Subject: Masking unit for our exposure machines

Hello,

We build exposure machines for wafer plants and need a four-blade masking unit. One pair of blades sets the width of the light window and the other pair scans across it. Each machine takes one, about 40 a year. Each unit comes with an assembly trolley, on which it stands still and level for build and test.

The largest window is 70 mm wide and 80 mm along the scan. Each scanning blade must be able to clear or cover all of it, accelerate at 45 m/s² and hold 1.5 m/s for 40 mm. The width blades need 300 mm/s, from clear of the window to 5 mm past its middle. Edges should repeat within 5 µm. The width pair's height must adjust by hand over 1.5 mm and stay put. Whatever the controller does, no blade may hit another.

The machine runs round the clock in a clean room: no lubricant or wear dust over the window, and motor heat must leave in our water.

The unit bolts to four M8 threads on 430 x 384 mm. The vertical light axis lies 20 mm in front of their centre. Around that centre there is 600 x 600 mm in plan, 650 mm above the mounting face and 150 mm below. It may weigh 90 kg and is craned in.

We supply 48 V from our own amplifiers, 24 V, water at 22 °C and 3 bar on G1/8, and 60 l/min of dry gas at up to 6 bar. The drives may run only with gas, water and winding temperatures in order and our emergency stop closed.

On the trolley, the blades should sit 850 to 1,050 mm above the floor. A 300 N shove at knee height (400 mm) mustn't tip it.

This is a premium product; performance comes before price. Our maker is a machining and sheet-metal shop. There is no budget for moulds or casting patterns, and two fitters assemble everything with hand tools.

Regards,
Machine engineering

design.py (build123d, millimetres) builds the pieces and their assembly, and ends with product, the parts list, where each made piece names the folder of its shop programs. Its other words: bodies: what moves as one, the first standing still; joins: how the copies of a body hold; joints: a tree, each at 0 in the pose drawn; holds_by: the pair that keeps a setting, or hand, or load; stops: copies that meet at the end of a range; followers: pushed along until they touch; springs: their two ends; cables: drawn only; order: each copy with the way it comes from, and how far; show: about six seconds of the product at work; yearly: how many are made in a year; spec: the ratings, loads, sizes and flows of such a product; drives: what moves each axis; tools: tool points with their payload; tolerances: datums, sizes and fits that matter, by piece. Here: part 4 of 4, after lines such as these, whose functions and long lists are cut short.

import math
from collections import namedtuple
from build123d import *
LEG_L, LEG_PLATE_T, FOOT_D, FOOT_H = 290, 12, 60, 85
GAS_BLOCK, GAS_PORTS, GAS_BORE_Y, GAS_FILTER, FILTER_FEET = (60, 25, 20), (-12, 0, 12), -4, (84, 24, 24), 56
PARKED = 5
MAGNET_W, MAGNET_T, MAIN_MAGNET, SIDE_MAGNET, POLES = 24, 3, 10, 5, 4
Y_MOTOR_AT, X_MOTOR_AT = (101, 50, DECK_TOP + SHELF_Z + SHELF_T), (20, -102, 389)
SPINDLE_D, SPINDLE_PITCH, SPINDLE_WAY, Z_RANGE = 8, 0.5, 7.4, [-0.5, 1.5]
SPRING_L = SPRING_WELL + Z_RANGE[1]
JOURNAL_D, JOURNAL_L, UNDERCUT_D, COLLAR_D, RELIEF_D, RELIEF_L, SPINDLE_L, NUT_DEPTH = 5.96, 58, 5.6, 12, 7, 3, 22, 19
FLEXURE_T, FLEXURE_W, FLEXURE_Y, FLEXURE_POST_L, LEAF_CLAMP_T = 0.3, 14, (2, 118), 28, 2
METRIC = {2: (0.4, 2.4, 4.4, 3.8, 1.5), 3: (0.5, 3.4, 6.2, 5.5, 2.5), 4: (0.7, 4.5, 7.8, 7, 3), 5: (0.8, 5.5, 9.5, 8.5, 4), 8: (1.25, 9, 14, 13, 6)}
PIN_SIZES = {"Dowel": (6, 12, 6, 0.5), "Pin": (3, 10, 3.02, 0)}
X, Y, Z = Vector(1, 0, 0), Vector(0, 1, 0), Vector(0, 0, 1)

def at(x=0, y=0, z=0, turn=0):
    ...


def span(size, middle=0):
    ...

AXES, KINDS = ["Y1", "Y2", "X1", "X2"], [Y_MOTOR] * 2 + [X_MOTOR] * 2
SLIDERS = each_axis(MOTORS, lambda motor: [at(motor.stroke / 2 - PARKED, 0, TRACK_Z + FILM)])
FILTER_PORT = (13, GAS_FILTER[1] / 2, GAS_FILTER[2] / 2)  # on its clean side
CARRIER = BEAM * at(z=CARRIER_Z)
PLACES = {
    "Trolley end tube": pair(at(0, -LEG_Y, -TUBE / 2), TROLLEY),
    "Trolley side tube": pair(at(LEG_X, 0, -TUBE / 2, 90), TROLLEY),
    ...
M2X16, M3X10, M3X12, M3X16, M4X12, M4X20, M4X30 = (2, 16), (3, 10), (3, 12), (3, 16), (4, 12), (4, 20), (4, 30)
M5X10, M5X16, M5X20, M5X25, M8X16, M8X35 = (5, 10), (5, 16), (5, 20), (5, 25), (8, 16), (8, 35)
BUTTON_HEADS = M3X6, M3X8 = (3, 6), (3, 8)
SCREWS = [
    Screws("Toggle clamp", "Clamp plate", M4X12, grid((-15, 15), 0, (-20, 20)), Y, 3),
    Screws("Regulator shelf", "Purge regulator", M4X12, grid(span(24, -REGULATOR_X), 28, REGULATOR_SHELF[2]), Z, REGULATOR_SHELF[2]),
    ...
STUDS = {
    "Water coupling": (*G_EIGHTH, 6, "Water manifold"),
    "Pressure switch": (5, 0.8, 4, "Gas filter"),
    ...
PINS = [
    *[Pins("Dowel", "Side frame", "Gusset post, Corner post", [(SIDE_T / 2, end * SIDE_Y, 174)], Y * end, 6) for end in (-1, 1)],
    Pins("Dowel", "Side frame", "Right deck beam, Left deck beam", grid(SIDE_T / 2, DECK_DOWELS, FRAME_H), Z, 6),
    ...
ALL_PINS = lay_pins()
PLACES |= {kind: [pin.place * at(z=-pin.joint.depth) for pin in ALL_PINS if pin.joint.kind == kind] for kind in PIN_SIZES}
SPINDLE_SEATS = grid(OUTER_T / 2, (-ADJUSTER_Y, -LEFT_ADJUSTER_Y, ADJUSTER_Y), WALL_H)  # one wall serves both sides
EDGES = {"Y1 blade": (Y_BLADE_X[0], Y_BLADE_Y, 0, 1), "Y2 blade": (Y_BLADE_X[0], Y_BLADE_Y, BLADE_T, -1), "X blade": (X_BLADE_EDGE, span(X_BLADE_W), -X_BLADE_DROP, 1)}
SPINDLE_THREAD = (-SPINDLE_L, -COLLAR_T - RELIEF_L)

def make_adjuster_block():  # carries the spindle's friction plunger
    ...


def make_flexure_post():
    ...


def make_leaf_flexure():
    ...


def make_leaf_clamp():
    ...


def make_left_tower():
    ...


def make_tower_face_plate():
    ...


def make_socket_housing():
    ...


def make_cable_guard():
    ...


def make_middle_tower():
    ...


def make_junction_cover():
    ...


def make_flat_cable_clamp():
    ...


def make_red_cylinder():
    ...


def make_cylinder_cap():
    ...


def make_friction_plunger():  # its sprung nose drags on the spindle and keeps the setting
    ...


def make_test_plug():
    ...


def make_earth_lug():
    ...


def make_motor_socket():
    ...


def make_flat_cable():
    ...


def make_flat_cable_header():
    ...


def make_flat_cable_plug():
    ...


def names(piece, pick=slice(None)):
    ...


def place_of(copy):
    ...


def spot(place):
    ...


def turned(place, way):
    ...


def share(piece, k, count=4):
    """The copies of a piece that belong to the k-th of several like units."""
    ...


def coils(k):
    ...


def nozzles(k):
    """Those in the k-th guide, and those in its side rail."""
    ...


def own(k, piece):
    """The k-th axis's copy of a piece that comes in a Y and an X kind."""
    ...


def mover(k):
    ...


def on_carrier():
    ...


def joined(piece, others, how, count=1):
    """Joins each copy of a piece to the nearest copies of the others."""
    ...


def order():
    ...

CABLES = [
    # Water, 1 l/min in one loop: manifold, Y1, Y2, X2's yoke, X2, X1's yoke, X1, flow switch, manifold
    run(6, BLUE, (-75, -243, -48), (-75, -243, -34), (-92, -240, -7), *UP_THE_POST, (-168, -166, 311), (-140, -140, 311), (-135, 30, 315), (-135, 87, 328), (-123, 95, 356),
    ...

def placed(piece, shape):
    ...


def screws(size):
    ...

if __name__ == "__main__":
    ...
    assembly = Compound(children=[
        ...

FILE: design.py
        *placed("Adjuster block", make_adjuster_block()),  # Adjuster block
        *placed("Friction plunger", make_friction_plunger()),  # Friction plunger
        *placed("Flexure post", make_flexure_post()),  # Flexure post
        *placed("Leaf flexure", make_leaf_flexure()),  # Leaf flexure
        *placed("Leaf clamp", make_leaf_clamp()),  # Leaf clamp
        *placed("Left tower", make_left_tower()),  # Left tower
        *placed("Tower face plate", make_tower_face_plate()),  # Tower face plate
        *placed("Socket housing", make_socket_housing()),  # Socket housing

        *placed("Motor socket", make_motor_socket()),  # Motor socket
        *placed("Cable guard", make_cable_guard()),  # Cable guard
        *placed("Middle tower", make_middle_tower()),  # Middle tower
        *placed("Junction cover", make_junction_cover()),  # Junction cover
        *placed("Earth lug", make_earth_lug()),  # Earth lug
        *placed("Flat cable", make_flat_cable()),  # Flat cable
        *placed("Flat cable header", make_flat_cable_header()),  # Flat cable header
        *placed("Flat cable plug", make_flat_cable_plug()),  # Flat cable plug
        *placed("Flat cable clamp", make_flat_cable_clamp()),  # Flat cable clamp
        *placed("Red cylinder", make_red_cylinder()),  # Red cylinder
        *placed("Cylinder cap", make_cylinder_cap()),  # Cylinder cap
        *placed("Test plug", make_test_plug()),  # Test plug
        *screws(M2X16),  # Screw M2x16
        *screws(M3X6),  # Screw M3x6
        *screws(M3X8),  # Screw M3x8
        *screws(M3X10),  # Screw M3x10
        *screws(M3X12),  # Screw M3x12
        *screws(M3X16),  # Screw M3x16
        *screws(M4X12),  # Screw M4x12
        *screws(M4X20),  # Screw M4x20
        *screws(M4X30),  # Screw M4x30
        *screws(M5X10),  # Screw M5x10
        *screws(M5X16),  # Screw M5x16
        *screws(M5X20),  # Screw M5x20
        *screws(M5X25),  # Screw M5x25
        *screws(M8X16),  # Screw M8x16
        *screws(M8X35),  # Screw M8x35
    ])


def made(material, finish, pieces):
    return {piece: {"folder": piece.lower().replace(" ", "_").replace("-", "_"), "material": material, "finish": finish} for piece in pieces.split(", ")}


def thread(male, d, pitch, start, end):
    return {"male": male, "d": d, "pitch": pitch, "from": start, "to": end}


def bought(piece, what, material, finish, grams, threads=()):
    if piece in STUDS:
        d, pitch, length, into = STUDS[piece]
        threads = [thread(True, d, pitch, [0, 0, 0], [0, 0, -length]), *threads]
    return {piece: {"bought": what, "material": material, "finish": finish, "grams": grams, "threads": list(threads)}}


def feet(d, pitch, depth):
    return [thread(False, d, METRIC[d][0], [x, 0, 0], [x, 0, depth]) for x in span(pitch)]


def coupling_thread(male):
    return [thread(male, 8, 1, [0, 0, 9], [0, 0, 4 if male else 2])]


FLAT_CABLE = "polyimide flat flexible cable, 16 cores, 60 V 6 A, with a pin header at each end"
STAINLESS, ALUMINIUM, ALUMINIUM_SHEET = "stainless steel 304", "aluminium 6061-T6", "aluminium 5052-H32"
PIECES = {
    **made(STAINLESS, "stainless steel", "Trolley end tube, Trolley side tube, Trolley leg, Leg plate, Guard tube, Guard cap, Guard upright, Adapter post, "
           "Adapter lug, Adapter beam, Clamp plate, Regulator shelf, Cable gutter, Tray hanger, Coupling bracket, Corner boss, Sill strap, Plate mount, "
           "Y track cap, X track cap, Leaf clamp, Tower face plate, Flat cable clamp, Cylinder cap, Travel stop"),
    **made(STAINLESS, "#a59b8b stainless steel", "Gusset post, Corner post, Side frame, Gusset rail, Front deck cover, Middle deck cover, Rear deck cover, "
           "Corner strap, Beam cover, Encoder box panel, Encoder box lid, Interlock box lid"),
    **made(STAINLESS, "#7d776c stainless steel", "Left end plate, Right end plate, Cable guard"),
    **made(STAINLESS, "black paint", "Tray, Rear panel, Bay floor"),
    **made(ALUMINIUM_SHEET, "grey paint", "Trolley panel"),
    **made(ALUMINIUM, "#8c8577 nickel", "Gusset block, Corner block, Right deck beam, Left deck beam, Sill, Inner wall, Encoder box, Interlock box, Socket hood"),
    **made(ALUMINIUM, "nickel", "Left tower, Middle tower, Socket housing, Junction cover, Flexure post"),
    **made(ALUMINIUM, "aluminium", "Clamp seat, Gas manifold, Deck plate, Outer wall, Motor shelf, Y coil housing, X coil housing, Blade yoke, Carrier, "
           "Bridge, Drilled bar, Rear beam, Side beam, Adjuster block"),
    **made("stainless steel 316", "stainless steel", "Water manifold, Y cooling tube, X cooling tube, Yoke cooling tube"),
    **made(ALUMINIUM, "dark grey anodised aluminium", "Bearing plate, Y guide, X guide, Y slider, X slider"),
    **made(ALUMINIUM, "#8c1420 anodised aluminium", "Red cylinder"),
    **made(ALUMINIUM_SHEET, "aluminium", "Type plate, Edge strip, Hose bracket, Y duct lid, X duct lid, Blade spacer"),
    **made(ALUMINIUM, "black anodised aluminium", "Y1 blade, Y2 blade, X blade"),
    **made("stainless steel 430", "stainless steel", "Y preload strip, X preload strip, Y side rail, X side rail"),
    **made("stainless steel 303", "stainless steel", "Adjuster spindle"),
    **made("stainless spring steel 301", "stainless steel", "Leaf flexure"),
    **made(STAINLESS, "stainless steel", "Hold-down spring"),
    **made("acetal (POM)", "#ddd6a4 plastic", "Support"),
    **made("FR4", "green", "Encoder board, Interlock board"),
    **{"Screw M{}x{}".format(*size): {"bought": "{} M{}x{} with thread lock".format("ISO7380" if size in BUTTON_HEADS else "ISO4762", *size),
                                      "finish": "brass" if size == M5X16 else "stainless steel"} for size in sorted({joint.size for joint in SCREWS})},
    **{kind: {"bought": f"ISO2338 {d}x{length}"} for kind, (d, length, slip, lead_in) in PIN_SIZES.items()},
    "Foot nut": {"bought": "ISO4035 M12", "finish": "stainless steel"},
    "Gutter nut": {"bought": "ISO4032 M4", "finish": "stainless steel"},
    "Bracket nut": {"bought": "ISO4032 M3", "finish": "stainless steel"},
    "Coupling nut": {"bought": "ISO4035 M8x1", "finish": "stainless steel"},
    **bought("Levelling foot", "levelling foot M12, disc 60", STAINLESS, "stainless steel", 260, [thread(True, 12, 1.75, [0, 0, 26], [0, 0, FOOT_H])]),
    **bought("Toggle clamp", "horizontal toggle clamp 900 N", STAINLESS, "stainless steel", 110),
    **bought("Toggle clamp handle", "horizontal toggle clamp 900 N", "PVC", "red plastic", 15),
    **bought("Trolley bumper", "self-adhesive rubber bumper 50 x 22 x 22", "rubber EPDM", "black rubber", 28),
    **bought("Lever screw", "clamping lever with M5 stud", "PA6", "red plastic", 14),
    **bought("Friction plunger", "spring plunger M4 with acetal nose, 12 N", STAINLESS, "stainless steel", 0.8),
    **bought("Test plug", "cable plug, 3 poles, 3.5 mm pitch", "PA66", "#3fb58a plastic", 3),
    **bought("Purge regulator", "precision gas regulator 0 to 2 bar with gauge", ALUMINIUM, "light grey plastic", 170, feet(4, 24, 9)),
    **bought("Bearing regulator", "precision gas regulator 0 to 8 bar", ALUMINIUM, "black plastic", 140, feet(4, 24, 9)),
    **bought("Tie base", "screw-on cable tie base", "PA6", "white plastic", 1),
    **bought("Gas coupling", "self-sealing bulkhead quick coupling M8x1 for 4 mm tube", STAINLESS, "stainless steel", 22, [thread(True, 8, 1, [0, 0, 0], [0, 0, 10])]),
    **bought("Water coupling", "self-sealing quick coupling G1/8 with FKM seal", "stainless steel 316", "stainless steel", 24),
    **bought("Flow switch", "water flow switch 0.3 l/min, reed contact 24 V 0.5 A", STAINLESS, "stainless steel", 70, feet(3, 16, 7)),
    **bought("Pressure switch", "gas pressure switch M5, 4 bar, 24 V 0.5 A", STAINLESS, "stainless steel", 22),
    **bought("Gas filter", "in-line coalescing gas filter 0.01 um, 100 l/min, 10 bar, push-in 4 mm, with an M5 gauge port", ALUMINIUM, "black anodised aluminium", 75,
             [*feet(3, FILTER_FEET, 6), thread(False, 5, 0.8, list(FILTER_PORT), list(Vector(FILTER_PORT) - Y * 6))]),
    **bought("Blanking plug", "screw plug M5 with FKM seal", "stainless steel 316", "stainless steel", 1.9),
    **bought("Push-in fitting", "push-in fitting M5 for 4 mm tube, with FKM seal", "stainless steel 316", "stainless steel", 4),
    **bought("Water fitting", "push-in fitting M5 for 6 mm tube, with FKM seal", "stainless steel 316", "stainless steel", 5),
    **bought("Water connector", "push-in reducer 4 to 6 mm with FKM seals", "PP", "white plastic", 2.5),
    **bought("Water elbow", "push-in reducing elbow 4 to 6 mm with FKM seals", "PP", "white plastic", 2.5),
    **bought("Nozzle", "sapphire orifice 0.12 in a press-in insert 2.02 x 2", STAINLESS, "stainless steel", 0.034),
    **bought("Elbow fitting", "swivel push-in elbow M5 with FKM seal", "PP", "white plastic", 2),
    **bought("Tube union", "push-in tube union 4 mm on an M3 stud", "PP", "white plastic", 3),
    **bought("D-sub socket", "D-sub DE-9 panel socket 5 A", STAINLESS, "stainless steel", 7),
    **bought("Jack post", "D-sub screw lock, 4-40 UNC inside, M3 stud", STAINLESS, "stainless steel", 1),
    **bought("Signal socket", "M8 panel socket, 8 poles, 30 V 1.5 A", STAINLESS, "nickel", 5, coupling_thread(False)),
    **bought("Signal plug", "M8 keyed cable plug, 8 poles, 30 V 1.5 A", "PA6", "grey plastic", 3, coupling_thread(True)),
    **bought("Round socket", "M8 panel socket, 4 poles, 60 V 4 A", STAINLESS, "nickel", 5, coupling_thread(False)),
    **bought("Round plug", "M8 keyed cable plug, 4 poles, 60 V 4 A", "PA6", "white plastic", 3, coupling_thread(True)),
    **bought("Earth lug", "insulated ring terminal M3 for 1 mm2", "copper", "red plastic", 1),
    **bought("Motor socket", "M12 T-coded power socket, 4 poles, 63 V 12 A", "PA6", "black plastic", 5),
    **bought("Flat cable", FLAT_CABLE, "polyimide", "#7a3810 plastic", 18),
    **bought("Flat cable header", FLAT_CABLE, "PA66", "white plastic", 4),
    **bought("Flat cable plug", "keyed crimp housing, 16 poles at 3.96 mm, 250 V 7 A", "PA66", "white plastic", 9),
    **bought("Main magnet", "NdFeB N48H block magnet 24 x 10 x 3, poled through", "NdFeB", "nickel", 5.4),
    **bought("Side magnet", "NdFeB N48H block magnet 24 x 5 x 3, poled across", "NdFeB", "nickel", 2.7),
    **bought("Preload magnet", "NdFeB N48H block magnet 60 x 4 x 1.5, poled through", "NdFeB", "nickel", 2.7),
    **bought("Motor coil", "self-bonded racetrack linear motor coil 38 x 19.5 x 4, 120 turns, 1.1 ohm, 48 V 2.7 A", "copper", "copper", 13),
    **bought("Coil sensor", "PTC motor thermistor 90 C, DIN 44082", "epoxy", "black plastic", 0.1),
    **bought("Lead bush", "push-in cable grommet for a 5 mm hole, cables to 4 mm", "rubber FKM", "black rubber", 0.13),
    **bought("Encoder scale", "linear encoder tape scale, 20 um pitch, with reference mark", STAINLESS, "gold", 1),
    **bought("Encoder head", "optical linear encoder read head 0.1 um, 5 V 50 mA", ALUMINIUM, "black plastic", 4),
    **bought("Buffer", "rubber buffer 8 x 12 with M3 stud", "rubber FKM", "black rubber", 1.4),
}
PIECES["Adjuster spindle"]["threads"] = [thread(True, SPINDLE_D, SPINDLE_PITCH, [0, 0, SPINDLE_THREAD[0]], [0, 0, SPINDLE_THREAD[1]])]
PIECES["Outer wall"]["threads"] = [thread(False, SPINDLE_D, SPINDLE_PITCH, [x, y, z], [x, y, z - NUT_DEPTH]) for x, y, z in SPINDLE_SEATS]
PIECES["Leaf flexure"]["flexible"] = PIECES["Flat cable"]["flexible"] = True
SPINDLES, TURNS = [f"adjuster {k}" for k in (1, 2, 3)], [z * 360 / SPINDLE_PITCH for z in Z_RANGE]

product = {
    "name": "Mechatronic positioning module (four-blade masking unit) on its trolley",
    "yearly": 40,
    "pieces": PIECES,
    "bodies": {"frame": ["Trolley end tube-1"], "carrier": on_carrier(), **{f"{axis} mover": mover(k) for k, axis in enumerate(AXES)},
               **{f"spindle {k}": [copy] for k, copy in enumerate(names("Adjuster spindle"), 1)}},
    "joins": [
        # TIG welds
        *joined("Trolley end tube", "Trolley side tube", "weld", 2), *joined("Trolley leg", "Trolley end tube", "weld"), *joined("Trolley leg", "Trolley side tube", "weld"),
        *joined("Leg plate", "Trolley leg", "weld"), *joined("Adapter post", "Trolley side tube", "weld"), *joined("Adapter lug", "Adapter post", "weld"),
        *joined("Adapter lug", "Adapter beam", "weld"), *[["Adapter beam-1", post, "weld"] for post in names("Adapter post", slice(2))],
        *joined("Clamp plate", "Trolley end tube", "weld"), *joined("Regulator shelf", "Trolley end tube", "weld"), *joined("Guard upright", "Guard tube", "weld", 2),
        *joined("Guard cap", "Guard tube", "weld"), ["Guard tube-1", "Trolley side tube-1", "weld"], ["Guard tube-2", "Trolley leg-3", "weld"],
        ["Trolley bumper-1", "Trolley side tube-2", "glue"],
        # Low-outgassing epoxy
        *[join for piece in ("Main magnet", "Side magnet", "Preload magnet", "Encoder scale") for join in joined(piece, "Y slider, X slider", "glue")],
        *[join for axis in "YX" for join in joined(f"{axis} duct lid", f"{axis} guide", "glue") + joined(f"{axis} preload strip", f"{axis} guide", "glue")
          + joined(f"{axis} cooling tube", f"{axis} coil housing", "glue")],
        *[[coil, own(k, "coil housing"), "glue"] for k in range(4) for coil in names("Motor coil", coils(k))],
        *joined("Coil sensor", "Motor coil", "glue"), *joined("Yoke cooling tube", "Blade yoke", "glue"),
        *[[copy, own(k, "cooling tube"), "crimp"] for k in range(4) for copy in share("Water connector", k)],
        *joined("Water elbow", "Yoke cooling tube", "crimp"),
        # Pins and nozzles, in seats reamed 0.02 under
        *[[pin.name, pin.copy, "press"] for pin in ALL_PINS],
        *[[copy, own(k, seat), "press"] for k in range(4) for seat, pick in zip(("guide", "side rail"), nozzles(k)) for copy in names("Nozzle", pick)],
        # Leads
        *[[copy, own(k, "coil housing"), "press"] for k in range(4) for copy in share("Lead bush", k)], *joined("Flat cable clamp", "Flat cable", "clamp")],
    "joints": [
        {"name": "Z", "type": "slide", "on": "frame", "moves": "carrier", "at": spot(CARRIER), "axis": [0, 0, 1], "range": Z_RANGE},
        *[{"name": axis, "type": "slide", "on": "frame" if axis[0] == "Y" else "carrier", "moves": f"{axis} mover", "at": spot(slider), "axis": turned(slider, -X),
           "range": [-PARKED, motor.stroke - PARKED]} for axis, slider, motor in zip(AXES, SLIDERS, KINDS)],
        *[{"name": f"adjuster {k}", "type": "screw", "pitch": SPINDLE_PITCH, "on": "frame", "moves": f"spindle {k}", "at": spot(place), "axis": [0, 0, 1], "range": TURNS,
           "holds_by": [f"Friction plunger-{k}", f"Adjuster spindle-{k}"]} for k, place in enumerate(PLACES["Adjuster spindle"], 1)]],
    "stops": [
        *[{"joint": axis, "at": end, "between": [own(k, "slider"), f"Buffer-{2 * k + n}"]} for k, axis in enumerate(AXES) for n, end in ((1, -PARKED), (2, KINDS[k].stroke - PARKED))],
        *[{"joint": f"adjuster {k}", "at": TURNS[0], "between": [f"Adjuster spindle-{k}", f"Outer wall-{wall}"]} for k, wall in enumerate((1, 1, 2), 1)],
        *[{"joint": "Z", "at": end, "between": ["Carrier-1", stop]} for end, stop in zip(Z_RANGE, ("Adjuster spindle-1", "Travel stop-1"))]],
    "followers": [{"joint": "Z", "between": ["Carrier-1", *names("Adjuster spindle")], "toward": -1}],
    "springs": [
        *[{"copy": copy, "from": ["frame", spot(place_of(copy) * at(y=FLEXURE_Y[1] - 2))], "to": ["carrier", spot(place_of(copy) * at(0, FLEXURE_Y[0] + 2, FLEXURE_T))]}
          for copy in names("Leaf flexure")],
        *[{"copy": copy, "from": ["carrier", spot(place_of(copy))], "to": ["frame", spot(place_of(copy) * at(z=SPRING_L))]} for copy in names("Hold-down spring")]],
    # In star, 3 N/A at 2.7 A rms lasting; 48 V drives 4 A rms through three warm coils a phase at full speed.
    "drives": [{"joint": axis, "by": [names("Motor coil", coils(k))[-1], f"Main magnet-{POLES * (k + 1)}"], "rated": 8, "peak": 12,
                "speed": 1500 if axis[0] == "Y" else 300, "brake": False} for k, axis in enumerate(AXES)],
    "tools": [{"on": copy, "at": spot(place_of(copy) * at(x, Y_MOTOR_AT[0] * (blade != "X blade"), z)), "payload_kg": 0}
              for blade, (x, ends, z, way) in EDGES.items() for copy in names(blade)],
    # Supply rails, all from the host's cabinet, which also holds the amplifiers:
    #   48 V three-phase, 2.7 A lasting and 4 A peak a motor: motor sockets 1 to 4, flat cable, middle tower, white leads, coils of Y1, Y2, X1, X2.
    #   24 V, 0.5 A: a cable to each of the four boxes in the bay. 5 V, 0.5 A: made on each encoder board for its two read heads.
    # Encoder heads: grey leads to J2 and J3 of the encoder boards (X front, Y rear); RS-422 to the host from the hoods' sockets. The panels' other sockets are spare.
    # Interlock boxes (X front, Y rear), a plug for each lead. Back sockets: the two motors' thermistors (J4, J5), 24 V (J1), the switch (J2).
    #   24 V takes poles 1 and 3 of its socket, thermistors and switches poles 2 and 4, so that a swapped supply lead feeds nothing.
    # Stop circuit: each interlock board's relay is one channel of the amplifiers' enable, on the lid's socket; they stay off until the host resets them.
    #   Its coil current passes one contact of the host's emergency stop, on the front socket, and the pressure switch (front box) or the flow
    #   switch (rear box), both on J2. There are no brakes and no fans.
    "cables": CABLES,
    "order": order(),
    "show": [{"move": {"X1": 22, "X2": 22, "Y2": 90}, "seconds": 1}, {"move": {"Y1": 80, "Y2": 5}, "seconds": 1}, {"move": {"Y1": 0, "Y2": 85}, "seconds": 1},
             {"move": {"X1": 30, "X2": 30, **dict.fromkeys(SPINDLES, 720)}, "seconds": 1}, {"move": {"Y1": 80, "Y2": 5}, "seconds": 1},
             {"move": {"Y1": 0, "Y2": 0, "X1": 0, "X2": 0, **dict.fromkeys(SPINDLES, 0)}, "seconds": 1}],
    "spec": {"grams": 120000, "volts": 48, "watts": 220, "mates": [["Water manifold-1", "G1/8"]],
             "loads": [{"in": "Gas manifold-1", "bar": 6}, {"in": "Water manifold-1", "bar": 3}]},
    "tolerances": {"together": [[joint.seat, other] for joint in PINS if len(joint.points) > 1 for other in joint.others.split(", ")]},
}
